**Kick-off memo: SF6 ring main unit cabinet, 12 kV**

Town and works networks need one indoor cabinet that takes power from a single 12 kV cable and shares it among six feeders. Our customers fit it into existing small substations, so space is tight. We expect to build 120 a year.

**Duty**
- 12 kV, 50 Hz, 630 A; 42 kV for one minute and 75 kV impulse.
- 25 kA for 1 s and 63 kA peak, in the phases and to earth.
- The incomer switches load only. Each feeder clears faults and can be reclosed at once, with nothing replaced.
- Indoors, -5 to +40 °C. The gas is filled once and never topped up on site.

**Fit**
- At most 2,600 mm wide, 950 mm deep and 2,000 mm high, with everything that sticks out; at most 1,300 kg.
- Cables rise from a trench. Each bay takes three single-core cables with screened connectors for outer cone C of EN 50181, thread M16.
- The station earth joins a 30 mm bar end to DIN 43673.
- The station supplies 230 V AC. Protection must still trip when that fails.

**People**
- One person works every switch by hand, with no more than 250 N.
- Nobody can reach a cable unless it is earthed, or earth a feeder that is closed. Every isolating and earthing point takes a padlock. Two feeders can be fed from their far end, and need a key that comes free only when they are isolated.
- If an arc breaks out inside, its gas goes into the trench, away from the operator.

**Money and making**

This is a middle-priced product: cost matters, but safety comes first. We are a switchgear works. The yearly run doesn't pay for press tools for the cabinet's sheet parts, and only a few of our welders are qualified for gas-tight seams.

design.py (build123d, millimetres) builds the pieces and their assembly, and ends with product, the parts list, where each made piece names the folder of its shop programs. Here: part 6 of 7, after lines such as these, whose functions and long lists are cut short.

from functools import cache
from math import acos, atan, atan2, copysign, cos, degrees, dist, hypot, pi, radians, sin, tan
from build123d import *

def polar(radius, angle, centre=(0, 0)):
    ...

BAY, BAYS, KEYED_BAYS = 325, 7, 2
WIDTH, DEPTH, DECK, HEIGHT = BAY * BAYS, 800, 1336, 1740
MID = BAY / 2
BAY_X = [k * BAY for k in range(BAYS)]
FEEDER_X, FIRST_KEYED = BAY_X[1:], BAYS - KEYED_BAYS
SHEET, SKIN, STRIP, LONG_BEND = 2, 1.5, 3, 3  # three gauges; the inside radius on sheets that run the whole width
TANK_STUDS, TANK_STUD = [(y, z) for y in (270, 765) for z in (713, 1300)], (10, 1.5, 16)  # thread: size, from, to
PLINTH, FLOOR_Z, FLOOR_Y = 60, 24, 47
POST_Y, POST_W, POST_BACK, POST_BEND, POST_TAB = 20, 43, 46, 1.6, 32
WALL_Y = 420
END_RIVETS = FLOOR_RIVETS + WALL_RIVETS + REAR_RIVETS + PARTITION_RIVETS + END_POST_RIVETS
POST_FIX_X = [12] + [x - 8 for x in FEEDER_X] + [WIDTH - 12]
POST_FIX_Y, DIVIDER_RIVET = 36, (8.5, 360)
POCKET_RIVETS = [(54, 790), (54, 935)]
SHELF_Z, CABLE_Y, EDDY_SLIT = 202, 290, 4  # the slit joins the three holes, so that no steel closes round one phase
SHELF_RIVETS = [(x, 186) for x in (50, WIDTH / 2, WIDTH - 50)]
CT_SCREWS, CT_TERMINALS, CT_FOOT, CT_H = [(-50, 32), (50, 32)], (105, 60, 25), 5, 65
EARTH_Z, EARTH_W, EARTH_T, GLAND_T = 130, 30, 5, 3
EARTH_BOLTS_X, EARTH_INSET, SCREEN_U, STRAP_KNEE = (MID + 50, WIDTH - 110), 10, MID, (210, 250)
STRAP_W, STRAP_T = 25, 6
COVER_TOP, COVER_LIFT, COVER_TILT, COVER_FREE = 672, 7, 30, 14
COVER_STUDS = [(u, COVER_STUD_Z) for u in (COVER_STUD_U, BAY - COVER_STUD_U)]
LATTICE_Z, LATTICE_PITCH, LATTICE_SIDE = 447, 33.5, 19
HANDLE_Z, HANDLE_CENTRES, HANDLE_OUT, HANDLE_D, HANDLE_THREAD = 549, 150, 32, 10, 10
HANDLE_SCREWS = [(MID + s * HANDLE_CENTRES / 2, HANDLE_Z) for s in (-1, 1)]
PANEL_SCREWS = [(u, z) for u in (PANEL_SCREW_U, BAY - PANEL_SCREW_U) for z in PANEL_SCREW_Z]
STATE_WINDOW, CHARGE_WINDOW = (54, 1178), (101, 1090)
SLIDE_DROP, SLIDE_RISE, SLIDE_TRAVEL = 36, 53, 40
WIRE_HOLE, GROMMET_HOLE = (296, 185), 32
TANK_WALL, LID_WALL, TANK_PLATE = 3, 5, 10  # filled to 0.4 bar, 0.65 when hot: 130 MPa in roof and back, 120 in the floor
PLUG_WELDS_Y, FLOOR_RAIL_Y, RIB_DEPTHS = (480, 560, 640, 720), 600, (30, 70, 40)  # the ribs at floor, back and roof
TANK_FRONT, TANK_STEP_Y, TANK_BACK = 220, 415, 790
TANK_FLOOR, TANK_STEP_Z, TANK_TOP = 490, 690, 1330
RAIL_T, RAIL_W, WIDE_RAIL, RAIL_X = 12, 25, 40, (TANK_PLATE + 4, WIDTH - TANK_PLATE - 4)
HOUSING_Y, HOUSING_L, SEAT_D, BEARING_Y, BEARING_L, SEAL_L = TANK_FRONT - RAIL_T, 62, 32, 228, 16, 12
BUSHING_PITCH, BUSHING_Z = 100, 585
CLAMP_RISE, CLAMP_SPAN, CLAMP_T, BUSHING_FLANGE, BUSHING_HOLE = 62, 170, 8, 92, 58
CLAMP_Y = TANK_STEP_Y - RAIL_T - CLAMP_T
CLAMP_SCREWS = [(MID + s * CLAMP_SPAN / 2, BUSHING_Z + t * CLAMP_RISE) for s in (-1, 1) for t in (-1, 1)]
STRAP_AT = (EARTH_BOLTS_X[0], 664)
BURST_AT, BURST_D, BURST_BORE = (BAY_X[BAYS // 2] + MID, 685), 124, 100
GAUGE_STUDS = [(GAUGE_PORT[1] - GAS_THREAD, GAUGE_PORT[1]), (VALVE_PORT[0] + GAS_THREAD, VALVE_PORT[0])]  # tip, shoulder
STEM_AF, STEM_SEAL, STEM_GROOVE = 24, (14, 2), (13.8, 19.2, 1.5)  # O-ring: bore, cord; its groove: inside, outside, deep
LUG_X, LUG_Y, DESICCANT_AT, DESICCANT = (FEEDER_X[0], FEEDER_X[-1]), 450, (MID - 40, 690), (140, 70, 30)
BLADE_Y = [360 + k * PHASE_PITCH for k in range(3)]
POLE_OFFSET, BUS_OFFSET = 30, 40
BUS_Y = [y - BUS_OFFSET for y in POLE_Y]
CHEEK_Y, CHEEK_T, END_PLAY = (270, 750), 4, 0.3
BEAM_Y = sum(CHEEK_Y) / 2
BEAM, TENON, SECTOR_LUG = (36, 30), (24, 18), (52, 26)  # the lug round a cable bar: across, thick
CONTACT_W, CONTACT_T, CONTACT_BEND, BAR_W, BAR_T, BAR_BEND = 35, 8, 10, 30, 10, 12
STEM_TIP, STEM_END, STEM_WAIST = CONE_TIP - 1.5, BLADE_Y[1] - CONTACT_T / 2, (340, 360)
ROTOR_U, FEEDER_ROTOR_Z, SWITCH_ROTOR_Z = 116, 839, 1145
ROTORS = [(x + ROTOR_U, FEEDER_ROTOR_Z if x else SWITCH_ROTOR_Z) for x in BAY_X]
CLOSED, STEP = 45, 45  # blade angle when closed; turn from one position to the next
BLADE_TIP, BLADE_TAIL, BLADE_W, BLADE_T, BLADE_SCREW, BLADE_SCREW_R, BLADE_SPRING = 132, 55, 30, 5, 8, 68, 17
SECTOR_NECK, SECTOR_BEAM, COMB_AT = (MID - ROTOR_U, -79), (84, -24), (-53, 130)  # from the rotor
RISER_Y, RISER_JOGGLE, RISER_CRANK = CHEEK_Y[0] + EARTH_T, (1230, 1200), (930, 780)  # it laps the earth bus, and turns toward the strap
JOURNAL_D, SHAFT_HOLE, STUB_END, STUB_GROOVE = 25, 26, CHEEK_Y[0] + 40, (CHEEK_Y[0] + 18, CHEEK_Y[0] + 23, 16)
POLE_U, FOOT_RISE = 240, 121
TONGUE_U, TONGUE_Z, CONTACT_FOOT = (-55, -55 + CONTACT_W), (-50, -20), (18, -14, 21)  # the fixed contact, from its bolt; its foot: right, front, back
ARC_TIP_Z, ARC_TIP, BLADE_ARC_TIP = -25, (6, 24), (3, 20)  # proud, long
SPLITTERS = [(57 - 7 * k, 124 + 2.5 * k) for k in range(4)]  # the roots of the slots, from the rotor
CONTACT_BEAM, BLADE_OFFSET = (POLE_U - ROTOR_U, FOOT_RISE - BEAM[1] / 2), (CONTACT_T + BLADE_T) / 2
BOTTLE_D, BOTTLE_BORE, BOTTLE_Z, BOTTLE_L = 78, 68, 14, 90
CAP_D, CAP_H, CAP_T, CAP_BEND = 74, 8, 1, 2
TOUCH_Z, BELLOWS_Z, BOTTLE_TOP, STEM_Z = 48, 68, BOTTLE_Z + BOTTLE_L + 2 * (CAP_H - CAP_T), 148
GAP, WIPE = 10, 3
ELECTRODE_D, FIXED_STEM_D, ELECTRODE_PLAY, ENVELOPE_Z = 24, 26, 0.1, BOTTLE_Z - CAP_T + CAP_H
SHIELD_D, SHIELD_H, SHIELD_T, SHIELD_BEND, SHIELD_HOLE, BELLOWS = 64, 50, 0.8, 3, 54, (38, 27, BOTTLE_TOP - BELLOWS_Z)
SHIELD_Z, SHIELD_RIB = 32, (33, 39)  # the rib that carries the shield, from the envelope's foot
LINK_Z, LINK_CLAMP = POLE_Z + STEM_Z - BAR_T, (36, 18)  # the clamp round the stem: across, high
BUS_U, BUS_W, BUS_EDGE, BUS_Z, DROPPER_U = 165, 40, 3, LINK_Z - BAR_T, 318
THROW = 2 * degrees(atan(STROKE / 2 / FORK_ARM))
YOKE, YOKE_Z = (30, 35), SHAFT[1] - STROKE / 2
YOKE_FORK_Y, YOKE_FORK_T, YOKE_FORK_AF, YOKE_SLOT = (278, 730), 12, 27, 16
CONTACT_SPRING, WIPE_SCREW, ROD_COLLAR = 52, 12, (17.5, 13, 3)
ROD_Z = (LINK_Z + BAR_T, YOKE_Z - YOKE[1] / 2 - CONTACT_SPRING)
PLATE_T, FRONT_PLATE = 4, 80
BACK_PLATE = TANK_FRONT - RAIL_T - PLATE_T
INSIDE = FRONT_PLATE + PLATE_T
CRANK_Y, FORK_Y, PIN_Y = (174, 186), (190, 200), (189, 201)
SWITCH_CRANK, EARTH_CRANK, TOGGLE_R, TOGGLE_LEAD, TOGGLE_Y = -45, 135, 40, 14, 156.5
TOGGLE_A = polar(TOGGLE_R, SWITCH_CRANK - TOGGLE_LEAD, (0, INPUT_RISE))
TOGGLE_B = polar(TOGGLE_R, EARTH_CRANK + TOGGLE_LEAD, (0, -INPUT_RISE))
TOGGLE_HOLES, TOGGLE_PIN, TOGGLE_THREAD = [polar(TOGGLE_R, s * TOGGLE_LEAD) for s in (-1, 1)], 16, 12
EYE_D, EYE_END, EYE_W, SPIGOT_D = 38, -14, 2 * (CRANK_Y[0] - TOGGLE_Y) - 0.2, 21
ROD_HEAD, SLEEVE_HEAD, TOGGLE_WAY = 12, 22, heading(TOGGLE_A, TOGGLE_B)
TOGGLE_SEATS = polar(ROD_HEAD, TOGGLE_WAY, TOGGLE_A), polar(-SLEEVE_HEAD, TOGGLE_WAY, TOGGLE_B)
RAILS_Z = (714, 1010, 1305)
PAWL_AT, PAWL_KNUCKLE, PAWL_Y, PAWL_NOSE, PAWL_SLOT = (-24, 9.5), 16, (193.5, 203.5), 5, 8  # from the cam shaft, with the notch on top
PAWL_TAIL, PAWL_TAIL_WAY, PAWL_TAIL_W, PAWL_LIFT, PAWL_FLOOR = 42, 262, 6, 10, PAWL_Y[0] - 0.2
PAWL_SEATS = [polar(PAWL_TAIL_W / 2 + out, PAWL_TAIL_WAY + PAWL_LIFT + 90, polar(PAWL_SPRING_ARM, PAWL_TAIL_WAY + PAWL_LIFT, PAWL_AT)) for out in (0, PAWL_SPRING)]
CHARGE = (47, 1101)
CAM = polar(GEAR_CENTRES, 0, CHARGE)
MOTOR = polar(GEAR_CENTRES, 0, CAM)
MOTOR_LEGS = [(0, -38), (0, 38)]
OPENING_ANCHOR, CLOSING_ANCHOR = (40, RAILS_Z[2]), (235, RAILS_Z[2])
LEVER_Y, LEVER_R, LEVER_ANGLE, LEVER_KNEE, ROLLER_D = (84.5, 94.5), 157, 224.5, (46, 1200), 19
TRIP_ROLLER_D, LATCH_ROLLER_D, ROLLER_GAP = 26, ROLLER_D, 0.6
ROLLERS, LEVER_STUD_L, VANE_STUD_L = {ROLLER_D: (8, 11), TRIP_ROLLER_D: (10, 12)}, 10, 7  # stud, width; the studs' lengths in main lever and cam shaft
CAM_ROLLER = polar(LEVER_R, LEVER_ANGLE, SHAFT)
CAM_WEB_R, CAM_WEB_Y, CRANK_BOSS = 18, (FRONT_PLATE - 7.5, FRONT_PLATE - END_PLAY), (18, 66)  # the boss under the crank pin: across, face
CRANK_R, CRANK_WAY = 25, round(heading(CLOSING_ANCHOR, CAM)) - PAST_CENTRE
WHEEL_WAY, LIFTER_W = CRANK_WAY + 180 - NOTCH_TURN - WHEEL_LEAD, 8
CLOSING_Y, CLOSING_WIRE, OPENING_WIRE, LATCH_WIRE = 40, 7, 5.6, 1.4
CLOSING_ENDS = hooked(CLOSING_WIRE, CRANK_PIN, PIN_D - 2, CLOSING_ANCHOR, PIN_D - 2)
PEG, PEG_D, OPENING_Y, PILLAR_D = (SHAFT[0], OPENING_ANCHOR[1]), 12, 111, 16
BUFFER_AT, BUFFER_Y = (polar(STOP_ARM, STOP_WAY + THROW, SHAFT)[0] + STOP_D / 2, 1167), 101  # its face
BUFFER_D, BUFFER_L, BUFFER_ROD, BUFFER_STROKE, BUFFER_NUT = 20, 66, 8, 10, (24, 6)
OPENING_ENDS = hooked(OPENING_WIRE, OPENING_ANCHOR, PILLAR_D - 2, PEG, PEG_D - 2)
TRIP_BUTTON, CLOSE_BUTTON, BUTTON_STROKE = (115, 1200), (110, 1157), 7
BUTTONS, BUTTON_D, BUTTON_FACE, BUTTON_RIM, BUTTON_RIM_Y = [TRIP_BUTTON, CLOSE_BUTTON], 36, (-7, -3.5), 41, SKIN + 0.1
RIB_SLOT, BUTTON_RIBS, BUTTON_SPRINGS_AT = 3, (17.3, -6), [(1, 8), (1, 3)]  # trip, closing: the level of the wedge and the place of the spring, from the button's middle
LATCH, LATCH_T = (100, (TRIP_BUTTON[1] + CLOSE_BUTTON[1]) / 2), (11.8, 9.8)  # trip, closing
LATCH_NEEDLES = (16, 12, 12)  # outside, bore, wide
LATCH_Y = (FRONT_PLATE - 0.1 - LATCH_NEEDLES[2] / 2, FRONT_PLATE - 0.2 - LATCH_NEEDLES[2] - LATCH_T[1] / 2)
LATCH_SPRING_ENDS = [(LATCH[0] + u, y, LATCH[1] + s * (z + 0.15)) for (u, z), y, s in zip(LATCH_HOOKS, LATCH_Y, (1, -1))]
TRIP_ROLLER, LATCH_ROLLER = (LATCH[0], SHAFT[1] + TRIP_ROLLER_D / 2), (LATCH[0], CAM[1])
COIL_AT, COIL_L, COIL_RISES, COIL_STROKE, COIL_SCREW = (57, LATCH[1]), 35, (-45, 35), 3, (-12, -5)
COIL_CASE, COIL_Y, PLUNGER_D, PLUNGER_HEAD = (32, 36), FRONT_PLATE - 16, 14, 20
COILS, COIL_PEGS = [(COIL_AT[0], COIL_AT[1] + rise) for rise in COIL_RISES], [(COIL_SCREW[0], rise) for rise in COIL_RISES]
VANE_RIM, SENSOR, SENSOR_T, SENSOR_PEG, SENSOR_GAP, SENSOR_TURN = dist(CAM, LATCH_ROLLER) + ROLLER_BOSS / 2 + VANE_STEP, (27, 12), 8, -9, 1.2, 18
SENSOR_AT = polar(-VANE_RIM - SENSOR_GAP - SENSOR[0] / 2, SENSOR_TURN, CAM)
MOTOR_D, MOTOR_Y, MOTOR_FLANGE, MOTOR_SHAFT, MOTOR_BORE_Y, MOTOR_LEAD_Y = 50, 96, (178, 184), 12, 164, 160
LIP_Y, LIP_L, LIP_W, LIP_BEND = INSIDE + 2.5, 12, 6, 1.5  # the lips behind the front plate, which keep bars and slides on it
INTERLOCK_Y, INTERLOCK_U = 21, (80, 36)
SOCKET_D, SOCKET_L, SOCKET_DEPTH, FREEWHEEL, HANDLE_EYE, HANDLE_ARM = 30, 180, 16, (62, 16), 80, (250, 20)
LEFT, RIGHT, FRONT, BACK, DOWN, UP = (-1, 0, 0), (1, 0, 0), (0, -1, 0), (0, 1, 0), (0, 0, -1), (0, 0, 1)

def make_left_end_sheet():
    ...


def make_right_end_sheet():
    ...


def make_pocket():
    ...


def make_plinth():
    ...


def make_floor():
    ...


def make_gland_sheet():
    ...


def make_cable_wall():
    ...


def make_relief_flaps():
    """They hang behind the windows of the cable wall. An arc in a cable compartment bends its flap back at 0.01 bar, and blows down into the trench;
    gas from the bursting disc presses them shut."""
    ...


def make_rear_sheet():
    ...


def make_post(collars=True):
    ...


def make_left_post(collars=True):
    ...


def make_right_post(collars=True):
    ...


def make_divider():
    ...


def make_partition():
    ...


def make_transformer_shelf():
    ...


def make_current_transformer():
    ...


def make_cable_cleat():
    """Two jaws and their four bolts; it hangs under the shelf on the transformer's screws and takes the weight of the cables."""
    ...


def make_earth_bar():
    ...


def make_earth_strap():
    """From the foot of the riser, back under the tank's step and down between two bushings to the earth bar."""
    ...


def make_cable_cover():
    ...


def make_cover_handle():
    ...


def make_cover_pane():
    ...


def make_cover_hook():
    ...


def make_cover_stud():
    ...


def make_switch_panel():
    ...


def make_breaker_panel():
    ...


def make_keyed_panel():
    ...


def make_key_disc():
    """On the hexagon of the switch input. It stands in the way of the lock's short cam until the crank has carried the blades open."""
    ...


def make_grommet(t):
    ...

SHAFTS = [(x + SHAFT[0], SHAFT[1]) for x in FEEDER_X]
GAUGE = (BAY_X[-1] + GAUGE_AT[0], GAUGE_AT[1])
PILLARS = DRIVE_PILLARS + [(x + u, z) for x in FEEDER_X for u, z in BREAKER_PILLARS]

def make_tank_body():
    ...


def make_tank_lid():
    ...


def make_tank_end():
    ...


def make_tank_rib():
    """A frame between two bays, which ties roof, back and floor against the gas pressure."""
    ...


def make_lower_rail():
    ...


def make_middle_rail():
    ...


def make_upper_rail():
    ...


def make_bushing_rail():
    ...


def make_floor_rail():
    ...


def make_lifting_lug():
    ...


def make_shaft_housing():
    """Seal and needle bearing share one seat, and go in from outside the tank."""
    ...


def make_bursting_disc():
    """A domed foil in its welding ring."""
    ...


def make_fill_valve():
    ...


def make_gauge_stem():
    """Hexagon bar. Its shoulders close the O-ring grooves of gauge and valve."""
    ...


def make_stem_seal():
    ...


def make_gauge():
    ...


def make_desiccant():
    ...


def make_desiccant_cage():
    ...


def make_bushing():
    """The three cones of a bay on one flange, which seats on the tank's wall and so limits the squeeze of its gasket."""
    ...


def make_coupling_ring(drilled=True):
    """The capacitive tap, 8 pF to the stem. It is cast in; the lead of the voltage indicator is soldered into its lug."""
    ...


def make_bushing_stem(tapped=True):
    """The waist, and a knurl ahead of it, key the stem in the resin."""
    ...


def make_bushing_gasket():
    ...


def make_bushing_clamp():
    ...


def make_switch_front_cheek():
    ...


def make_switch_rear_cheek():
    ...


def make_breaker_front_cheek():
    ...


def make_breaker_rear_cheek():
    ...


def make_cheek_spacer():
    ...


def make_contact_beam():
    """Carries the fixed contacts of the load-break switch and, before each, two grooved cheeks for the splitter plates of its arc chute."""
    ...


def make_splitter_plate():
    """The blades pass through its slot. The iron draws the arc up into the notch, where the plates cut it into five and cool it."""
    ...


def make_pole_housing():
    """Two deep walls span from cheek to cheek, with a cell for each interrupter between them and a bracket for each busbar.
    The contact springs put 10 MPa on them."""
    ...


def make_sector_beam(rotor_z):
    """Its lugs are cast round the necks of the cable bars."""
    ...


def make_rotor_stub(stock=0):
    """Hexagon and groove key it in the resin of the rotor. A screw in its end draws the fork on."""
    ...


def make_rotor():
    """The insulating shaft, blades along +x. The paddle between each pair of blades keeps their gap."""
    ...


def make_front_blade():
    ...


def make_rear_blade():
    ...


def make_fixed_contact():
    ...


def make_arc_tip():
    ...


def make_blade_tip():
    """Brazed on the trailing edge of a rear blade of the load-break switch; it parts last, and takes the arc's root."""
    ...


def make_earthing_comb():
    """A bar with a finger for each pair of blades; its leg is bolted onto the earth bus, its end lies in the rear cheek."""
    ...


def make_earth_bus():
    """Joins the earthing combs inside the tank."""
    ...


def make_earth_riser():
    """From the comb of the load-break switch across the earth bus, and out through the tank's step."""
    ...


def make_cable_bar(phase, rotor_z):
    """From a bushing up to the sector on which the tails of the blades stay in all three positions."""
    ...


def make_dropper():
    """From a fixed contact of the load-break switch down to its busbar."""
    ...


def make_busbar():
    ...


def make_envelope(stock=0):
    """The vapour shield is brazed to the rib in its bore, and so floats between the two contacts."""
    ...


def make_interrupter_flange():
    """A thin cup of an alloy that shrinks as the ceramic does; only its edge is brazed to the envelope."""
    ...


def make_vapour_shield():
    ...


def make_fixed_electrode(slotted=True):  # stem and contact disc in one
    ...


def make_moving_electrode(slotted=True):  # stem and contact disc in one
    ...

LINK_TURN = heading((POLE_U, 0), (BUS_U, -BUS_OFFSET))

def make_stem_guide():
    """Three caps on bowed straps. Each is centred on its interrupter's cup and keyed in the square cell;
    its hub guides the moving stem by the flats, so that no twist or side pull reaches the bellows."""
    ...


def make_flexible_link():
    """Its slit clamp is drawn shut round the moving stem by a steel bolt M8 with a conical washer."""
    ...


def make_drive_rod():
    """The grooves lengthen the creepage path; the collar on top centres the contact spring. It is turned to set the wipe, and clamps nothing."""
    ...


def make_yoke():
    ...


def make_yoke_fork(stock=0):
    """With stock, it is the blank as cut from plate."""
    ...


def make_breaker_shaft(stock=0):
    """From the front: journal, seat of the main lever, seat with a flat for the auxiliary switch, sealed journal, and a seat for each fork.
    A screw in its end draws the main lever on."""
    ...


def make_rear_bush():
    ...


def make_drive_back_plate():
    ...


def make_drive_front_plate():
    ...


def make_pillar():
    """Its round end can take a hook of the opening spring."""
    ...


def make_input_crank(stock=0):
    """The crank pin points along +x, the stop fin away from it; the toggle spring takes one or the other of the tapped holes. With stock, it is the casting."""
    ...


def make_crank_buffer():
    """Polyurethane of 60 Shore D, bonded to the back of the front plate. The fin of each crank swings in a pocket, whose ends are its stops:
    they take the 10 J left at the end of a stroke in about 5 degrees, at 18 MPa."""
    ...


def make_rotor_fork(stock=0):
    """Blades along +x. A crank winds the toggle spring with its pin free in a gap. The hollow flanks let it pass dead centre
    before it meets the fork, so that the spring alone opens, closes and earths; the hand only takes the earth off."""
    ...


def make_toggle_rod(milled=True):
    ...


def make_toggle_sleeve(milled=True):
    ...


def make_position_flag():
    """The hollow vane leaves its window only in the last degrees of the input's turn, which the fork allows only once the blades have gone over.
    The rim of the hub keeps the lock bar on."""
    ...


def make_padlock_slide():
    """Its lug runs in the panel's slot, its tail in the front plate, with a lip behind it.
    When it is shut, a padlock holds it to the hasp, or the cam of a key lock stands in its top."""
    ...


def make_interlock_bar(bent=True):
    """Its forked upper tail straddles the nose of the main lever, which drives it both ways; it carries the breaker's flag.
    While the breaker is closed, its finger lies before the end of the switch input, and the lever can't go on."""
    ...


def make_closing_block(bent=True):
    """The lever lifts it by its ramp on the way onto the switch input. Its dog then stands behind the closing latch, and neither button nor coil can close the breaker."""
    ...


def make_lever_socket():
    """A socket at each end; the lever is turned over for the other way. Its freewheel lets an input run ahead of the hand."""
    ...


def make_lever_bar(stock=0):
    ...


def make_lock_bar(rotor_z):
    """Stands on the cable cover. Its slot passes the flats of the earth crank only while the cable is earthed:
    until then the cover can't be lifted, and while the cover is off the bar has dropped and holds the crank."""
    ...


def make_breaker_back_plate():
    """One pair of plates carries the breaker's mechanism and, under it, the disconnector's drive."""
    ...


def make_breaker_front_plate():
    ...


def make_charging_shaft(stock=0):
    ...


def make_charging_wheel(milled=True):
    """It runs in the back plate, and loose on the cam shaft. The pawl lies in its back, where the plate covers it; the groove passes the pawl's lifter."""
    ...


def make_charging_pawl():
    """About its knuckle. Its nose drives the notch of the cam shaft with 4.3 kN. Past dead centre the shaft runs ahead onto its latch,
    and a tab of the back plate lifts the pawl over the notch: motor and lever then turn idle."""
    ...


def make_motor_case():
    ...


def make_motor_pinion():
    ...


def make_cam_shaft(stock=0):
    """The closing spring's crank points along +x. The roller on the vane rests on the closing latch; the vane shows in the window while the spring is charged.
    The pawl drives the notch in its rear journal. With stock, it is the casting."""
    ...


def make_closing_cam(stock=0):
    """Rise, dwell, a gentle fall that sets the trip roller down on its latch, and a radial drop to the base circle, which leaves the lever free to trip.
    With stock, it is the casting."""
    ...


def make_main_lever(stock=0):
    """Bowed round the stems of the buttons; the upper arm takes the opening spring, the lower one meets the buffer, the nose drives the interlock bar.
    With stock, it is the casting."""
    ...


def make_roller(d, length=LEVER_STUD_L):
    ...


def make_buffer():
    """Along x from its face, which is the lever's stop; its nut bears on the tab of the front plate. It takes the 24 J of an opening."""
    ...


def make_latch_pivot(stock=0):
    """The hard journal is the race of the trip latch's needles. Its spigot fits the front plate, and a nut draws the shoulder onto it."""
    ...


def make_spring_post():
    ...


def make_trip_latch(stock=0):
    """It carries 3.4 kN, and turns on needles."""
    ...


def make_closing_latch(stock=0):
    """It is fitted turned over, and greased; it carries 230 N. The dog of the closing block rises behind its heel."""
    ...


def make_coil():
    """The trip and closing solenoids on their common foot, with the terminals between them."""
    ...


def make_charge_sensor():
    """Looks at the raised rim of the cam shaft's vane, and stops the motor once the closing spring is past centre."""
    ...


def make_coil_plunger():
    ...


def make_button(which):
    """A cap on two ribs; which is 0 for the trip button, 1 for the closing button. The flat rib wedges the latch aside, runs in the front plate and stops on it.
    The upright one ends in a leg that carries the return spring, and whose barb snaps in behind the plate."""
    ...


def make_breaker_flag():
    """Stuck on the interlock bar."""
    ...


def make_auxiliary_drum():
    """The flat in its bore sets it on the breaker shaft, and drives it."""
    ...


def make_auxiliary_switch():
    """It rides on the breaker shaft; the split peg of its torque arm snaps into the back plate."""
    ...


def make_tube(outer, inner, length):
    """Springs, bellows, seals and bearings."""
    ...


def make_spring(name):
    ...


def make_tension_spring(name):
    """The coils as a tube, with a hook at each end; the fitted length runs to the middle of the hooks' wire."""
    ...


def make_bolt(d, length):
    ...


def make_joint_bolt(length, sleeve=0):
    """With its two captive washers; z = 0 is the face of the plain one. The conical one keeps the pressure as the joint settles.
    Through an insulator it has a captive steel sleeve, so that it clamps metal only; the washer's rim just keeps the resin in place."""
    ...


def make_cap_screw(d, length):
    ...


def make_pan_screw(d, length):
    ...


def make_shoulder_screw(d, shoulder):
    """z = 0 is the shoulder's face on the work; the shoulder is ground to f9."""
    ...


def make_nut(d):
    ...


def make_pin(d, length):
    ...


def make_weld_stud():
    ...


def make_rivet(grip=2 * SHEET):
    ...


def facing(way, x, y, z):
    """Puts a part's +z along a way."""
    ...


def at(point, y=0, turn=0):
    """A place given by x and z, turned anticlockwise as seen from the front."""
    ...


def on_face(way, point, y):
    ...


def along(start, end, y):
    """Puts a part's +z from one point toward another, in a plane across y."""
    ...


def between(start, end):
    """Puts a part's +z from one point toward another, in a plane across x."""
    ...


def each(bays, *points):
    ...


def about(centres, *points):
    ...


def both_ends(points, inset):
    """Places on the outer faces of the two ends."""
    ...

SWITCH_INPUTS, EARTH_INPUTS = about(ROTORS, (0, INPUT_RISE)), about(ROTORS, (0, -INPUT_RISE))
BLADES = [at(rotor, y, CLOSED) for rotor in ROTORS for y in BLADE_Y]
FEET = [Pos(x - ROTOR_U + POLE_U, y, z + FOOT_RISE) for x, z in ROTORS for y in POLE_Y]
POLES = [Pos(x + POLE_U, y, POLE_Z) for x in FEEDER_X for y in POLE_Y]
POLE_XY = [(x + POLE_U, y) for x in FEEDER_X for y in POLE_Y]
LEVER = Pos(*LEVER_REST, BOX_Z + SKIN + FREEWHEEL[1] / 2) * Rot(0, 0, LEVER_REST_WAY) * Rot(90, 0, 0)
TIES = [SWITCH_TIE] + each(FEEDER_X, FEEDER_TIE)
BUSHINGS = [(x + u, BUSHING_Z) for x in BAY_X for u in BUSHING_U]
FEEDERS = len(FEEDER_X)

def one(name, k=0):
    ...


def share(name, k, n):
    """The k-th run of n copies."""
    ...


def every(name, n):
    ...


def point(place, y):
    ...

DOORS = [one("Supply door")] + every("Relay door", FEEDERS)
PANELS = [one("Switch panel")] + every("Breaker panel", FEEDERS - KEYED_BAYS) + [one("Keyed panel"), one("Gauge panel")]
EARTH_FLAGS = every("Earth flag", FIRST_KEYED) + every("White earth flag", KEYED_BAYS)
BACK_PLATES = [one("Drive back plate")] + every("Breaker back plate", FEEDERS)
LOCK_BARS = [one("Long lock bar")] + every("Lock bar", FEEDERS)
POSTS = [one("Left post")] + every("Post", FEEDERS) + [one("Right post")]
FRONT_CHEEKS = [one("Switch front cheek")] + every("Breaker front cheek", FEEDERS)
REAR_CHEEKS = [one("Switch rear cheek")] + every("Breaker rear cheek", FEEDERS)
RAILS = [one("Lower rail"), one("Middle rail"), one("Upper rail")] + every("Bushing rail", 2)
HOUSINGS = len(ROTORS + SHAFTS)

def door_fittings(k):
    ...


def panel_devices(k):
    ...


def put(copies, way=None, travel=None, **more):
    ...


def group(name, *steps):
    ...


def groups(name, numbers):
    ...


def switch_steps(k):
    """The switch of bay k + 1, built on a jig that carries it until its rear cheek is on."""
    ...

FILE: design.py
def order_of_assembly():
    poles, bays, feeders = len(POLES), range(BAYS), range(FEEDERS)
    tank = group(
        "tank",
        put(one("Tank body")), put(one("Tank end"), LEFT, 20), put(one("Tank end", 1), RIGHT, 20),
        put(share("Tank stud", 0, 4), LEFT, 20), put(share("Tank stud", 1, 4), RIGHT, 20),
        put(RAILS + every("Shaft housing", HOUSINGS) + [one("Fill valve")], FRONT, 240),
        put([one("Floor rail"), one("Bursting disc")], DOWN, 30),
        put(FRONT_CHEEKS, BACK, 600), put(one("Earth bus"), BACK, 560), put(one("Earth riser"), path=[(0, 0, 60), (0, 560, 0)]),
        put(one("Desiccant cage"), UP, 900),
        put(every("Shaft seal", HOUSINGS), FRONT, 60), put(every("Needle bearing", HOUSINGS), FRONT, 60),
        put(every("Bushing gasket", BAYS), FRONT, 250),
        *[group(f"bushing {k + 1}", put(share("Bushing stem", k, 3) + share("Coupling ring", k, 3)), put(one("Bushing", k), FRONT, 220)) for k in bays],
        put(groups("bushing", bays), FRONT, 320),
        put(every("Bushing clamp", BAYS), path=[(0, -108, 0), (0, 0, -11.5), (0, -150, 0)]), put(every("Clamp bolt", 4 * BAYS), FRONT, 250),
        *[switch_steps(k) for k in bays],
        put(groups("switch", bays), BACK, 620),
        put(every("Earthing comb", BAYS), UP, 450),
        put(every("Comb bolt", BAYS), path=[(0, -20, 0), (0, 0, 400)]), put(every("Stem bolt", 3 * BAYS), BACK, 330),
        put(every("Busbar", 3), path=[(45, 0, 0), (0, 0, 260)]), put(every("Dropper bolt", 3), UP, 260),
        put(every("Flexible link", poles), UP, 250), put(every("Busbar bolt", poles), path=[(0, 0, -60), (0, 460, 0)]),
        put(every("Drive rod", poles), UP, 260),
        *[group(f"shaft {k + 1}", put(one("Breaker shaft", k)), put(one("Yoke fork", 2 * k), FRONT, 240), put(one("Yoke fork", 2 * k + 1), BACK, 40),
                put(one("Yoke", k), point(polar(1, -THROW / 2), 0), 50)) for k in feeders],
        put(groups("shaft", feeders), BACK, 740),
        *[group(f"rear cheek {k + 1}", put(one("Breaker rear cheek", k)), put(one("Rear bush", k), FRONT, 20)) for k in feeders],
        put(one("Cheek spacer"), BACK, 540), put([REAR_CHEEKS[0], *groups("rear cheek", feeders)], BACK, 60), put(every("Cheek spacer", BAYS)[1:], UP, 60),
        put(every("Contact spring", poles), path=[(35, 0, 0), (0, 0, 170)]), put(every("Wipe screw", poles), UP, 180),  # with the yokes up, the springs go in unloaded
        put(one("Desiccant"), BACK, 160),
        group("lid", put(one("Tank lid")), put(every("Tank rib", FEEDERS), FRONT, 600), put(every("Lifting lug", 2), UP, 20)),
        put("@lid", BACK, 600),
        put(BACK_PLATES, FRONT, 230), put(every("Pillar", len(PILLARS)), FRONT, 230))
    frame = [
        put(one("Floor")), put(one("Gland sheet"), DOWN, 30),
        put(one("Cable wall"), UP, 30), put(one("Relief flaps"), BACK, 400), put(one("Rear sheet"), BACK, 50),
        put(one("Earth bar"), UP, 400),
        put(one("Transformer shelf"), FRONT, 430), put(every("Shelf rivet", 3), FRONT, 430),
        put(every("Divider", FEEDERS), path=[(0, -190, 0), (0, 0, 500)]),
        put(every("Current transformer", BAYS), UP, 500), put(every("Cable cleat", BAYS), FRONT, 350), put(every("Transformer screw", 2 * BAYS), UP, 500),
        put(one("Earth strap"), UP, 600), put(every("Earth bolt", 2), FRONT, 450), put(every("Earth nut", 2), path=[(0, 60, 0), (0, 0, 600)]),
        put(one("Plinth"), FRONT, 60), put(POSTS, FRONT, 60), put(every("Plinth rivet", BAYS + 1), UP, 30), put(every("Divider rivet", FEEDERS), FRONT, 30),
        put(one("Partition"), BACK, 800), put(every("Partition grommet", BAYS), UP, 20),
        tank, put("@tank", UP, 900),
        group("left end", put(one("Left end sheet")), put(one("Pocket"), LEFT, 30), put(every("Pocket rivet", 2), LEFT, 30)),
        put("@left end", LEFT, 30), put(one("Right end sheet"), RIGHT, 30),
        *[put(share("End rivet", k, len(END_RIVETS)) + share("Tank nut", k, 4), way, 40) for k, way in enumerate((LEFT, RIGHT))],
        put(one("Strap bolt"), FRONT, 450), put(one("Strap nut"), path=[(0, 20, 0), (0, 0, -120), (0, -350, 0)])]
    mechanisms = [put(copies, FRONT, 230) for copies in (
        every("Rotor fork", BAYS), every("Switch crank", BAYS) + every("Earth crank", BAYS))]
    mechanisms += [group(f"toggle {k + 1}", put(one("Toggle rod", k)), *[put(one(name, k), point(polar(1, TOGGLE_WAY), 0), 110) for name in ("Toggle spring", "Toggle sleeve")]) for k in bays]
    mechanisms += [group("drive front", put(one("Drive front plate")), put(one("Crank buffer"), BACK, 30))]
    mechanisms += [group(f"wheel {k + 1}", put(one("Charging wheel", k)), *[put(one(name, k), BACK, 30) for name in ("Charging pawl", "Pawl spring")]) for k in feeders]
    mechanisms += [put(copies, FRONT, 230) for copies in (
        groups("toggle", bays), every("Toggle pin", 2 * BAYS), "@drive front",
        groups("wheel", feeders), every("Charging shaft", FEEDERS), every("Motor case", FEEDERS) + every("Motor pinion", FEEDERS), every("Motor screw", 2 * FEEDERS),
        every("Auxiliary switch", FEEDERS) + every("Auxiliary switch drum", FEEDERS))]
    for k in feeders:
        mechanisms += [
            group(f"lever {k + 1}", put(one("Main lever", k)), put(one("Cam roller", k), BACK, 20), put(one("Trip roller", k), FRONT, 20)),
            group(f"trip latch {k + 1}", put(one("Trip latch", k)), put(one("Latch bearing", k), FRONT, 20)),
            group(f"cam {k + 1}", put(one("Breaker front plate", k)), put(one("Crank buffer", k + 1), BACK, 30), put(one("Cam shaft", k), FRONT, 140), put(one("Closing cam", k), BACK, 140),
                  put(one("Latch roller", k), FRONT, 60), put([one("Buffer", k), one("Buffer rod", k)], LEFT, 40),
                  *[put(copy, FRONT, 60) for copy in (f"@trip latch {k + 1}", one("Closing latch", k), one("Latch pivot", k))], put(one("Pivot nut", k), BACK, 30))]
    mechanisms += [put(groups("lever", feeders), FRONT, 230), put(every("Opening spring", FEEDERS), path=[(0, 0, -60), (0, -150, 0)])]
    mechanisms += [put(copies, FRONT, 230) for copies in (
        groups("cam", feeders), every("Plate bolt", len(PILLARS) - FEEDERS) + every("Spring post", FEEDERS),
        every("Latch spring", FEEDERS),
        every("Release coil", FEEDERS) + every("Coil plunger", 2 * FEEDERS), every("Coil screw", FEEDERS), every("Charge sensor", FEEDERS),
        one("Stem seal", 1), one("Gauge stem"), one("Stem seal"), one("Gauge"))]
    relay_boxes = [
        group("relay box", put(one("Box floor")), *[put(one("Relay case", k), UP, 420) for k in bays], put(one("Box roof"), UP, 30),
              put(every("Box grommet", BAYS), UP, 20), put([one("DIN rail"), one("Wiring duct")], LEFT, WIDTH), put(every("Rail rivet", len(BAY_X[::2])), FRONT, 280),
              put(every("Control breaker", BAYS) + every("Terminal strip", BAYS), FRONT, 280)),
        put("@relay box", UP, 80), put(every("Box floor screw", BAYS + 1), UP, 30),
        *[step for k, (end, way) in enumerate((("Left box end", LEFT), ("Right box end", RIGHT)))
          for step in (put(one(end), way, 40), put(share("Box end screw", k, 4), way, 40))],
        group("operating lever", put(one("Lever bar")), put(one("Lever freewheel"), UP, 20), put(one("Lever socket"), UP, 110)),
        put("@operating lever", path=[(0, 0, 115), (0, -130, 0), (20, 0, 0), (0, -100, 0)]),
        put(every("Door cam", BAYS), path=[(16, 0, 0), (0, -60, 0)]),
        *[group(f"door {k + 1}", put(DOORS[k]), put(one("Loom bar", k), BACK, 30), put(one("Door earth screw", k), BACK, 20),
                put(door_fittings(k), FRONT, 150)) for k in bays],
        put(groups("door", bays), FRONT, 160), put(every("Hinge pin", 2 * BAYS), path=[(0, 0, 32), (0, -40, 0)]), put(every("Door knob", BAYS), FRONT, 40)]
    fronts = [
        *[group(f"cover {k + 1}", put(one("Cable cover", k)), put(one("Cover hook", k), path=[(0, 0, 20), (0, 40, 0)]),
                put(share("Cover stud", k, 2), FRONT, 40), put(one("Cover handle", k), FRONT, 40), put([one("Cover pane", k)] + share("Handle screw", k, 2), BACK, 60)) for k in bays],
        put(groups("cover", bays), path=[(0, 0, COVER_FREE), (0, -90, 0)]),
        put(LOCK_BARS + every("Key disc", KEYED_BAYS), FRONT, 130), put(every("Switch flag", BAYS) + EARTH_FLAGS, FRONT, 80), put(every("Closing block", FEEDERS), FRONT, 130),
        put(every("Interlock bar", FEEDERS), FRONT, 130), put(every("Breaker flag", FEEDERS), FRONT, 130), put(every("Closing spring", FEEDERS), FRONT, 130),
        put(every("Button spring", 2 * FEEDERS), FRONT, 130), put(every("Trip button", FEEDERS) + every("Closing button", FEEDERS), FRONT, 130),
        put(every("Padlock slide", 2 * BAYS), path=[(SLIDE_TRAVEL + LIP_W + 1.5, 0, 0), (0, -130, 0)]),
        *[group(f"panel {k + 1}", put(PANELS[k]), put(panel_devices(k), FRONT, 70), *[put(one("Key plug", k - FIRST_KEYED), BACK, 60)] * (k >= FIRST_KEYED)) for k in bays],
        put(groups("panel", bays), FRONT, 100), put(every("Panel screw", len(PANEL_SCREWS) * BAYS), FRONT, 60)]
    return frame + mechanisms + relay_boxes + fronts


if __name__ == "__main__":
    assembly = Compound(children=[
        Location() * make_left_end_sheet(),  # Left end sheet-1
        Pos(WIDTH, 0, 0) * make_right_end_sheet(),  # Right end sheet-1
        Location() * make_pocket(),  # Pocket-1
        Location() * make_plinth(),  # Plinth-1
        Location() * make_floor(),  # Floor-1
        Pos(0, CABLE_Y, FLOOR_Z - SHEET - GLAND_T) * make_gland_sheet(),  # Gland sheet-1
        Pos(0, WALL_Y, 0) * make_cable_wall(),  # Cable wall-1
        Pos(0, WALL_Y + SHEET, 0) * make_relief_flaps(),  # Relief flaps-1
        Pos(WIDTH, DEPTH - SHEET, 0) * Rot(0, 0, 180) * make_rear_sheet(),  # Rear sheet-1
        Location() * make_left_post(),  # Left post-1
        Pos(WIDTH, 0, 0) * make_right_post(),  # Right post-1
        *[Pos(x, 0, 0) * make_post() for x in FEEDER_X],  # Post
        *[Pos(x, 0, 0) * make_divider() for x in FEEDER_X],  # Divider
        Location() * make_partition(),  # Partition-1
        *[Pos(*p, TANK_STEP_Z - SHEET) * make_grommet(SHEET) for p in each(BAY_X, WIRE_HOLE)],  # Partition grommet
        Location() * make_transformer_shelf(),  # Transformer shelf-1
        *[place * make_rivet() for place in both_ends(END_RIVETS, -SHEET)],  # End rivet
        *[facing(LEFT, -2 * SHEET, y, z) * make_rivet() for y, z in POCKET_RIVETS],  # Pocket rivet
        *[Pos(x, POST_FIX_Y, PLINTH + SHEET) * make_rivet() for x in POST_FIX_X],  # Plinth rivet
        *[on_face(FRONT, p, POST_Y) * make_rivet() for p in each(FEEDER_X, DIVIDER_RIVET)],  # Divider rivet
        *[on_face(FRONT, p, WALL_Y - SHEET) * make_rivet() for p in SHELF_RIVETS],  # Shelf rivet
        *[Pos(x + MID, CABLE_Y, SHELF_Z) * make_current_transformer() for x in BAY_X],  # Current transformer
        *[Pos(x + MID, CABLE_Y, SHELF_Z - SHEET) * make_cable_cleat() for x in BAY_X],  # Cable cleat
        *[Pos(x + MID + a, CABLE_Y + b, SHELF_Z + CT_FOOT) * make_pan_screw(6, 20) for x in BAY_X for a, b in CT_SCREWS],  # Transformer screw
        Pos(0, WALL_Y, EARTH_Z) * make_earth_bar(),  # Earth bar-1
        Pos(EARTH_BOLTS_X[0], 0, 0) * make_earth_strap(),  # Earth strap-1
        *[facing(FRONT, x, WALL_Y - grip, EARTH_Z) * make_bolt(8, 25) for x, grip in zip(EARTH_BOLTS_X, (EARTH_T + STRAP_T, EARTH_T))],  # Earth bolt
        *[facing(BACK, x, WALL_Y + SHEET, EARTH_Z) * make_nut(8) for x in EARTH_BOLTS_X],  # Earth nut
        on_face(FRONT, STRAP_AT, RISER_Y) * make_bolt(10, 25),  # Strap bolt-1
        on_face(BACK, STRAP_AT, RISER_Y + EARTH_T + STRAP_T) * make_nut(10),  # Strap nut-1
        Location() * make_earth_riser(),  # Earth riser-1
        Pos(0, CHEEK_Y[0], FEEDER_ROTOR_Z + COMB_AT[1]) * make_earth_bus(),  # Earth bus-1

        Location() * make_tank_body(),  # Tank body-1
        Location() * make_tank_lid(),  # Tank lid-1
        *[Pos(x, 0, 0) * make_tank_end() for x in (0, WIDTH - TANK_PLATE)],  # Tank end
        *[Pos(x, 0, 0) * make_tank_rib() for x in FEEDER_X],  # Tank rib
        Pos(0, TANK_FRONT, RAILS_Z[0]) * make_lower_rail(),  # Lower rail-1
        Pos(0, TANK_FRONT, RAILS_Z[1]) * make_middle_rail(),  # Middle rail-1
        Pos(0, TANK_FRONT, RAILS_Z[2]) * make_upper_rail(),  # Upper rail-1
        *[Pos(0, TANK_STEP_Y, BUSHING_Z + s * CLAMP_RISE) * make_bushing_rail() for s in (-1, 1)],  # Bushing rail
        Pos(0, FLOOR_RAIL_Y, TANK_FLOOR) * make_floor_rail(),  # Floor rail-1
        *[Pos(x, LUG_Y, TANK_TOP) * make_lifting_lug() for x in LUG_X],  # Lifting lug
        *[place * make_weld_stud() for place in both_ends(TANK_STUDS, 0)],  # Tank stud
        *[place * make_nut(10) for place in both_ends(TANK_STUDS, -SHEET)],  # Tank nut
        *[at(p) * make_shaft_housing() for p in ROTORS + SHAFTS],  # Shaft housing
        *[on_face(BACK, p, BEARING_Y) * make_tube(SEAT_D, JOURNAL_D, BEARING_L) for p in ROTORS + SHAFTS],  # Needle bearing
        *[on_face(BACK, p, BEARING_Y + BEARING_L) * make_tube(SEAT_D, JOURNAL_D, SEAL_L) for p in ROTORS + SHAFTS],  # Shaft seal
        Pos(*BURST_AT, TANK_FLOOR) * make_bursting_disc(),  # Bursting disc-1
        at(GAUGE) * make_fill_valve(),  # Fill valve-1
        at(GAUGE) * make_gauge_stem(),  # Gauge stem-1
        *[on_face(way, GAUGE, y) * Pos(0, 0, STEM_GROOVE[2] / 2) * make_stem_seal() for way, (_, y) in zip((FRONT, BACK), GAUGE_STUDS)],  # Stem seal
        at(GAUGE) * make_gauge(),  # Gauge-1
        Pos(*DESICCANT_AT, TANK_FLOOR + TANK_WALL) * make_desiccant(),  # Desiccant-1
        Pos(*DESICCANT_AT, TANK_FLOOR + TANK_WALL) * make_desiccant_cage(),  # Desiccant cage-1
        *[at(p) * make_bushing() for p in each(BAY_X, (MID, BUSHING_Z))],  # Bushing
        *[at(p) * make_coupling_ring() for p in BUSHINGS],  # Coupling ring
        *[at(p) * make_bushing_stem() for p in BUSHINGS],  # Bushing stem
        *[Pos(x + MID, TANK_STEP_Y, BUSHING_Z) * make_bushing_gasket() for x in BAY_X],  # Bushing gasket
        *[Pos(x + MID, TANK_STEP_Y - RAIL_T, BUSHING_Z) * make_bushing_clamp() for x in BAY_X],  # Bushing clamp
        *[on_face(FRONT, p, CLAMP_Y) * make_bolt(8, 16) for p in each(BAY_X, *CLAMP_SCREWS)],  # Clamp bolt

        Pos(0, CHEEK_Y[0] - CHEEK_T, 0) * make_switch_front_cheek(),  # Switch front cheek-1
        Pos(0, CHEEK_Y[1], 0) * make_switch_rear_cheek(),  # Switch rear cheek-1
        *[Pos(x, CHEEK_Y[0] - CHEEK_T, 0) * make_breaker_front_cheek() for x in FEEDER_X],  # Breaker front cheek
        *[Pos(x, CHEEK_Y[1], 0) * make_breaker_rear_cheek() for x in FEEDER_X],  # Breaker rear cheek
        *[at(p, CHEEK_Y[1]) * make_rear_bush() for p in SHAFTS],  # Rear bush
        *[at(p, CHEEK_Y[0]) * make_cheek_spacer() for p in TIES],  # Cheek spacer
        at(*about(ROTORS[:1], SECTOR_BEAM), BEAM_Y) * make_sector_beam(SWITCH_ROTOR_Z),  # Incoming sector beam-1
        *[at(p, BEAM_Y) * make_sector_beam(FEEDER_ROTOR_Z) for p in about(ROTORS[1:], SECTOR_BEAM)],  # Sector beam
        at(*about(ROTORS[:1], CONTACT_BEAM), BEAM_Y) * make_contact_beam(),  # Contact beam-1
        *[Pos(x + POLE_U, BEAM_Y, 0) * make_pole_housing() for x in FEEDER_X],  # Pole housing
        *[at(p) * make_earthing_comb() for p in about(ROTORS, COMB_AT)],  # Earthing comb
        *[on_face(FRONT, p, CHEEK_Y[0] - CHEEK_T) * make_joint_bolt(25) for p in about(ROTORS, COMB_AT)],  # Comb bolt
        *[at(p, 0, CLOSED) * make_rotor() for p in ROTORS],  # Rotor
        *[at(p, 0, CLOSED) * make_rotor_stub() for p in ROTORS],  # Rotor stub
        *[place * Pos(0, -BLADE_OFFSET, 0) * make_front_blade() for place in BLADES],  # Front blade
        *[place * Pos(0, BLADE_OFFSET, 0) * make_rear_blade() for place in BLADES],  # Rear blade
        *[place * facing(BACK, BLADE_SCREW_R, BLADE_OFFSET + BLADE_T / 2, 0) * make_spring("Blade spring") for place in BLADES],  # Blade spring
        *[place * facing(BACK, BLADE_SCREW_R, -CONTACT_T / 2, 0) * make_shoulder_screw(BLADE_SCREW, CONTACT_T + BLADE_T + BLADE_SPRING) for place in BLADES],  # Blade screw
        *[place * make_fixed_contact() for place in FEET],  # Fixed contact
        *[place * Pos(TONGUE_U[0], -POLE_OFFSET, ARC_TIP_Z) * make_arc_tip() for place in FEET[:3]],  # Arc tip
        *[place * Pos(0, BLADE_OFFSET, 0) * make_blade_tip() for place in BLADES[:3]],  # Blade tip
        *[at(p, y) * make_splitter_plate() for y in BLADE_Y for p in about(ROTORS[:1], *SPLITTERS)],  # Splitter plate
        *[place * Pos(0, 0, CONTACT_T) * make_dropper() for place in FEET[:3]],  # Dropper
        *[place * facing(DOWN, 0, 0, -BEAM[1]) * make_joint_bolt(55, BEAM[1]) for place in FEET[:3]],  # Contact bolt
        *[Pos(DROPPER_U, y, LINK_Z + BAR_T) * make_joint_bolt(25) for y in BUS_Y],  # Dropper bolt
        *[Pos(0, y, BUS_Z) * make_busbar() for y in BUS_Y],  # Busbar
        Location() * make_cable_bar(0, SWITCH_ROTOR_Z),  # Incoming bar A-1
        Location() * make_cable_bar(1, SWITCH_ROTOR_Z),  # Incoming bar B-1
        Location() * make_cable_bar(2, SWITCH_ROTOR_Z),  # Incoming bar C-1
        *[Pos(x, 0, 0) * make_cable_bar(0, FEEDER_ROTOR_Z) for x in FEEDER_X],  # Feeder bar A
        *[Pos(x, 0, 0) * make_cable_bar(1, FEEDER_ROTOR_Z) for x in FEEDER_X],  # Feeder bar B
        *[Pos(x, 0, 0) * make_cable_bar(2, FEEDER_ROTOR_Z) for x in FEEDER_X],  # Feeder bar C
        *[on_face(BACK, p, STEM_END + CONTACT_T) * make_joint_bolt(30) for p in BUSHINGS],  # Stem bolt

        *[place * Pos(0, 0, ENVELOPE_Z) * make_envelope() for place in POLES],  # Envelope
        *[place * facing(way, 0, 0, z) * make_interrupter_flange() for place in POLES for way, z in ((UP, BOTTLE_Z - CAP_T), (DOWN, BOTTLE_TOP + CAP_T))],  # Interrupter flange
        *[place * Pos(0, 0, SHIELD_Z) * make_vapour_shield() for place in POLES],  # Vapour shield
        *[place * make_fixed_electrode() for place in POLES],  # Fixed electrode
        *[place * Rot(0, 0, LINK_TURN) * make_moving_electrode() for place in POLES],  # Moving electrode
        *[place * Pos(0, 0, BOTTLE_TOP + CAP_T) * make_stem_guide() for place in POLES[1::3]],  # Stem guide
        *[place * Pos(0, 0, BELLOWS_Z) * make_tube(*BELLOWS) for place in POLES],  # Bellows
        *[place * facing(DOWN, 0, 0, -BEAM[1]) * make_joint_bolt(65, BEAM[1]) for place in FEET[3:]],  # Pole bolt
        *[place * Pos(0, 0, STEM_Z - BAR_T) * Rot(0, 0, LINK_TURN) * make_flexible_link() for place in POLES],  # Flexible link
        *[facing(DOWN, x + BUS_U, y, BUS_Z - BEAM[1]) * make_joint_bolt(55, BEAM[1]) for x in FEEDER_X for y in BUS_Y],  # Busbar bolt
        *[Pos(*p, ROD_Z[0]) * make_drive_rod() for p in POLE_XY],  # Drive rod
        *[Pos(*p, ROD_Z[1]) * make_spring("Contact spring") for p in POLE_XY],  # Contact spring
        *[Pos(*p, ROD_Z[1]) * make_shoulder_screw(WIPE_SCREW, CONTACT_SPRING + YOKE[1] + WIPE) for p in POLE_XY],  # Wipe screw
        *[Pos(x + POLE_U, 0, YOKE_Z) * make_yoke() for x in FEEDER_X],  # Yoke
        *[at(p, y, -THROW / 2) * make_yoke_fork() for p in SHAFTS for y in YOKE_FORK_Y],  # Yoke fork
        *[at(p, 0, -THROW / 2) * make_breaker_shaft() for p in SHAFTS],  # Breaker shaft

        Pos(0, BACK_PLATE, 0) * make_drive_back_plate(),  # Drive back plate-1
        Pos(0, FRONT_PLATE, 0) * make_drive_front_plate(),  # Drive front plate-1
        *[at(p) * make_pillar() for p in PILLARS],  # Pillar
        *[on_face(FRONT, p, FRONT_PLATE) * make_bolt(8, 16) for p in PILLARS if p not in each(FEEDER_X, CLOSING_ANCHOR)],  # Plate bolt
        *[at(p, 0, CLOSED) * make_rotor_fork() for p in ROTORS],  # Rotor fork
        *[at(p, 0, SWITCH_CRANK) * make_input_crank() for p in SWITCH_INPUTS],  # Switch crank
        *[at(p, 0, EARTH_CRANK) * make_input_crank() for p in EARTH_INPUTS],  # Earth crank
        *[at(p) * make_crank_buffer() for p in ROTORS],  # Crank buffer
        *[at(p) * along(TOGGLE_A, TOGGLE_B, TOGGLE_Y) * make_toggle_rod() for p in ROTORS],  # Toggle rod
        *[at(p) * along(TOGGLE_B, TOGGLE_A, TOGGLE_Y) * make_toggle_sleeve() for p in ROTORS],  # Toggle sleeve
        *[at(p) * along(*TOGGLE_SEATS, TOGGLE_Y) * make_spring("Toggle spring") for p in ROTORS],  # Toggle spring
        *[on_face(FRONT, p, CRANK_Y[0]) * make_shoulder_screw(TOGGLE_PIN, round(EYE_W)) for p in about(ROTORS, TOGGLE_A, TOGGLE_B)],  # Toggle pin
        *[at(p, -STRIP * (p in SWITCH_INPUTS[FIRST_KEYED:])) * make_position_flag() for p in SWITCH_INPUTS],  # Switch flag
        *[at(p) * make_key_disc() for p in SWITCH_INPUTS[FIRST_KEYED:]],  # Key disc
        *[at(p) * make_position_flag() for p in EARTH_INPUTS[:FIRST_KEYED]],  # Earth flag
        *[at(p) * make_position_flag() for p in EARTH_INPUTS[FIRST_KEYED:]],  # White earth flag
        *[at(p) * make_padlock_slide() for p in SWITCH_INPUTS + EARTH_INPUTS],  # Padlock slide
        at(EARTH_INPUTS[0]) * make_lock_bar(SWITCH_ROTOR_Z),  # Long lock bar-1
        *[at(p) * make_lock_bar(FEEDER_ROTOR_Z) for p in EARTH_INPUTS[1:]],  # Lock bar
        *[Pos(x, 0, 0) * make_interlock_bar() for x in FEEDER_X],  # Interlock bar
        *[Pos(x, 0, 0) * make_closing_block() for x in FEEDER_X],  # Closing block

        LEVER * make_lever_socket(),  # Lever socket-1
        LEVER * make_lever_bar(),  # Lever bar-1
        LEVER * facing(BACK, 0, -FREEWHEEL[1] / 2, 0) * make_tube(FREEWHEEL[0], SOCKET_D, FREEWHEEL[1]),  # Lever freewheel-1

        *[Pos(x, BACK_PLATE, 0) * make_breaker_back_plate() for x in FEEDER_X],  # Breaker back plate
        *[Pos(x, FRONT_PLATE, 0) * make_breaker_front_plate() for x in FEEDER_X],  # Breaker front plate
        *[at(p) * make_charging_shaft() for p in each(FEEDER_X, CHARGE)],  # Charging shaft
        *[at(p) * make_charging_wheel() for p in each(FEEDER_X, CAM)],  # Charging wheel
        *[at(p, 0, WHEEL_WAY) * at(PAWL_AT, 0, PAWL_LIFT) * make_charging_pawl() for p in each(FEEDER_X, CAM)],  # Charging pawl
        *[at(p, 0, WHEEL_WAY) * along(*PAWL_SEATS, sum(PAWL_Y) / 2) * make_spring("Pawl spring") for p in each(FEEDER_X, CAM)],  # Pawl spring
        *[at(p) * make_motor_case() for p in each(FEEDER_X, MOTOR)],  # Motor case
        *[at(p) * make_motor_pinion() for p in each(FEEDER_X, MOTOR)],  # Motor pinion
        *[on_face(FRONT, p, MOTOR_FLANGE[0]) * make_cap_screw(5, 30) for p in about(each(FEEDER_X, MOTOR), *MOTOR_LEGS)],  # Motor screw
        *[at(p, 0, CRANK_WAY) * make_cam_shaft() for p in each(FEEDER_X, CAM)],  # Cam shaft
        *[at(p) * make_closing_cam() for p in each(FEEDER_X, CAM)],  # Closing cam
        *[Pos(x, 0, 0) * along(*CLOSING_ENDS, CLOSING_Y) * make_tension_spring("Closing spring") for x in FEEDER_X],  # Closing spring
        *[at(p) * make_spring_post() for p in each(FEEDER_X, CLOSING_ANCHOR)],  # Spring post
        *[at(p) * make_main_lever() for p in SHAFTS],  # Main lever
        *[on_face(BACK, p, LEVER_Y[1]) * make_roller(ROLLER_D) for p in each(FEEDER_X, CAM_ROLLER)],  # Cam roller
        *[on_face(FRONT, p, LEVER_Y[0]) * make_roller(TRIP_ROLLER_D) for p in each(FEEDER_X, TRIP_ROLLER)],  # Trip roller
        *[Pos(x, 0, 0) * along(*OPENING_ENDS, OPENING_Y) * make_tension_spring("Opening spring") for x in FEEDER_X],  # Opening spring
        *[at(p, BUFFER_Y) * make_buffer() for p in each(FEEDER_X, BUFFER_AT)],  # Buffer
        *[on_face(RIGHT, p, BUFFER_Y) * Pos(0, 0, -BUFFER_STROKE) * make_pin(BUFFER_ROD, 3 * BUFFER_STROKE) for p in each(FEEDER_X, BUFFER_AT)],  # Buffer rod
        *[at(p, LATCH_Y[0]) * make_trip_latch() for p in each(FEEDER_X, LATCH)],  # Trip latch
        *[on_face(BACK, p, LATCH_Y[0] - LATCH_NEEDLES[2] / 2) * make_tube(*LATCH_NEEDLES) for p in each(FEEDER_X, LATCH)],  # Latch bearing
        *[at(p, LATCH_Y[1]) * Rot(180, 0, 0) * make_closing_latch() for p in each(FEEDER_X, LATCH)],  # Closing latch
        *[on_face(FRONT, p, CAM_WEB_Y[0]) * make_roller(LATCH_ROLLER_D, VANE_STUD_L) for p in each(FEEDER_X, LATCH_ROLLER)],  # Latch roller
        *[at(p) * make_latch_pivot() for p in each(FEEDER_X, LATCH)],  # Latch pivot
        *[on_face(BACK, p, INSIDE) * make_nut(8) for p in each(FEEDER_X, LATCH)],  # Pivot nut
        *[Pos(x, 0, 0) * between(*LATCH_SPRING_ENDS) * make_tension_spring("Latch spring") for x in FEEDER_X],  # Latch spring
        *[at(p, FRONT_PLATE) * make_coil() for p in each(FEEDER_X, COIL_AT)],  # Release coil
        *[at(p, COIL_Y) * make_coil_plunger() for p in each(FEEDER_X, *COILS)],  # Coil plunger
        *[on_face(FRONT, p, FRONT_PLATE - 2) * make_pan_screw(4, 6) for p in about(each(FEEDER_X, COIL_AT), COIL_SCREW)],  # Coil screw
        *[at(p, FRONT_PLATE, SENSOR_TURN) * make_charge_sensor() for p in each(FEEDER_X, SENSOR_AT)],  # Charge sensor
        *[at(p) * make_button(0) for p in each(FEEDER_X, TRIP_BUTTON)],  # Trip button
        *[at(p) * make_button(1) for p in each(FEEDER_X, CLOSE_BUTTON)],  # Closing button
        *[on_face(FRONT, p, FRONT_PLATE) * make_spring("Button spring") for x in FEEDER_X for button, seat in zip(BUTTONS, BUTTON_SPRINGS_AT) for p in about(each([x], button), seat)],  # Button spring
        *[at(p, INTERLOCK_Y - STRIP / 2) * make_breaker_flag() for p in each(FEEDER_X, STATE_WINDOW)],  # Breaker flag
        *[at(p) * make_auxiliary_switch() for p in SHAFTS],  # Auxiliary switch
        *[at(p, 0, -THROW / 2) * make_auxiliary_drum() for p in SHAFTS],  # Auxiliary switch drum

        *[Pos(x, 0, 0) * make_cable_cover() for x in BAY_X],  # Cable cover
        *[Pos(x + MID, 0, HANDLE_Z) * make_cover_handle() for x in BAY_X],  # Cover handle
        *[Pos(x + MID, 0, LATTICE_Z) * make_cover_pane() for x in BAY_X],  # Cover pane
        *[Pos(x, 0, 0) * make_cover_hook() for x in BAY_X],  # Cover hook
        *[on_face(BACK, p, SHEET) * make_pan_screw(5, 10) for p in each(BAY_X, *HANDLE_SCREWS)],  # Handle screw
        *[at(p) * make_cover_stud() for p in each(BAY_X, *COVER_STUDS)],  # Cover stud
        Location() * make_switch_panel(),  # Switch panel-1
        *[Pos(x, 0, 0) * make_breaker_panel() for x in BAY_X[1:FIRST_KEYED]],  # Breaker panel
        Pos(BAY_X[FIRST_KEYED], 0, 0) * make_keyed_panel(),  # Keyed panel-1
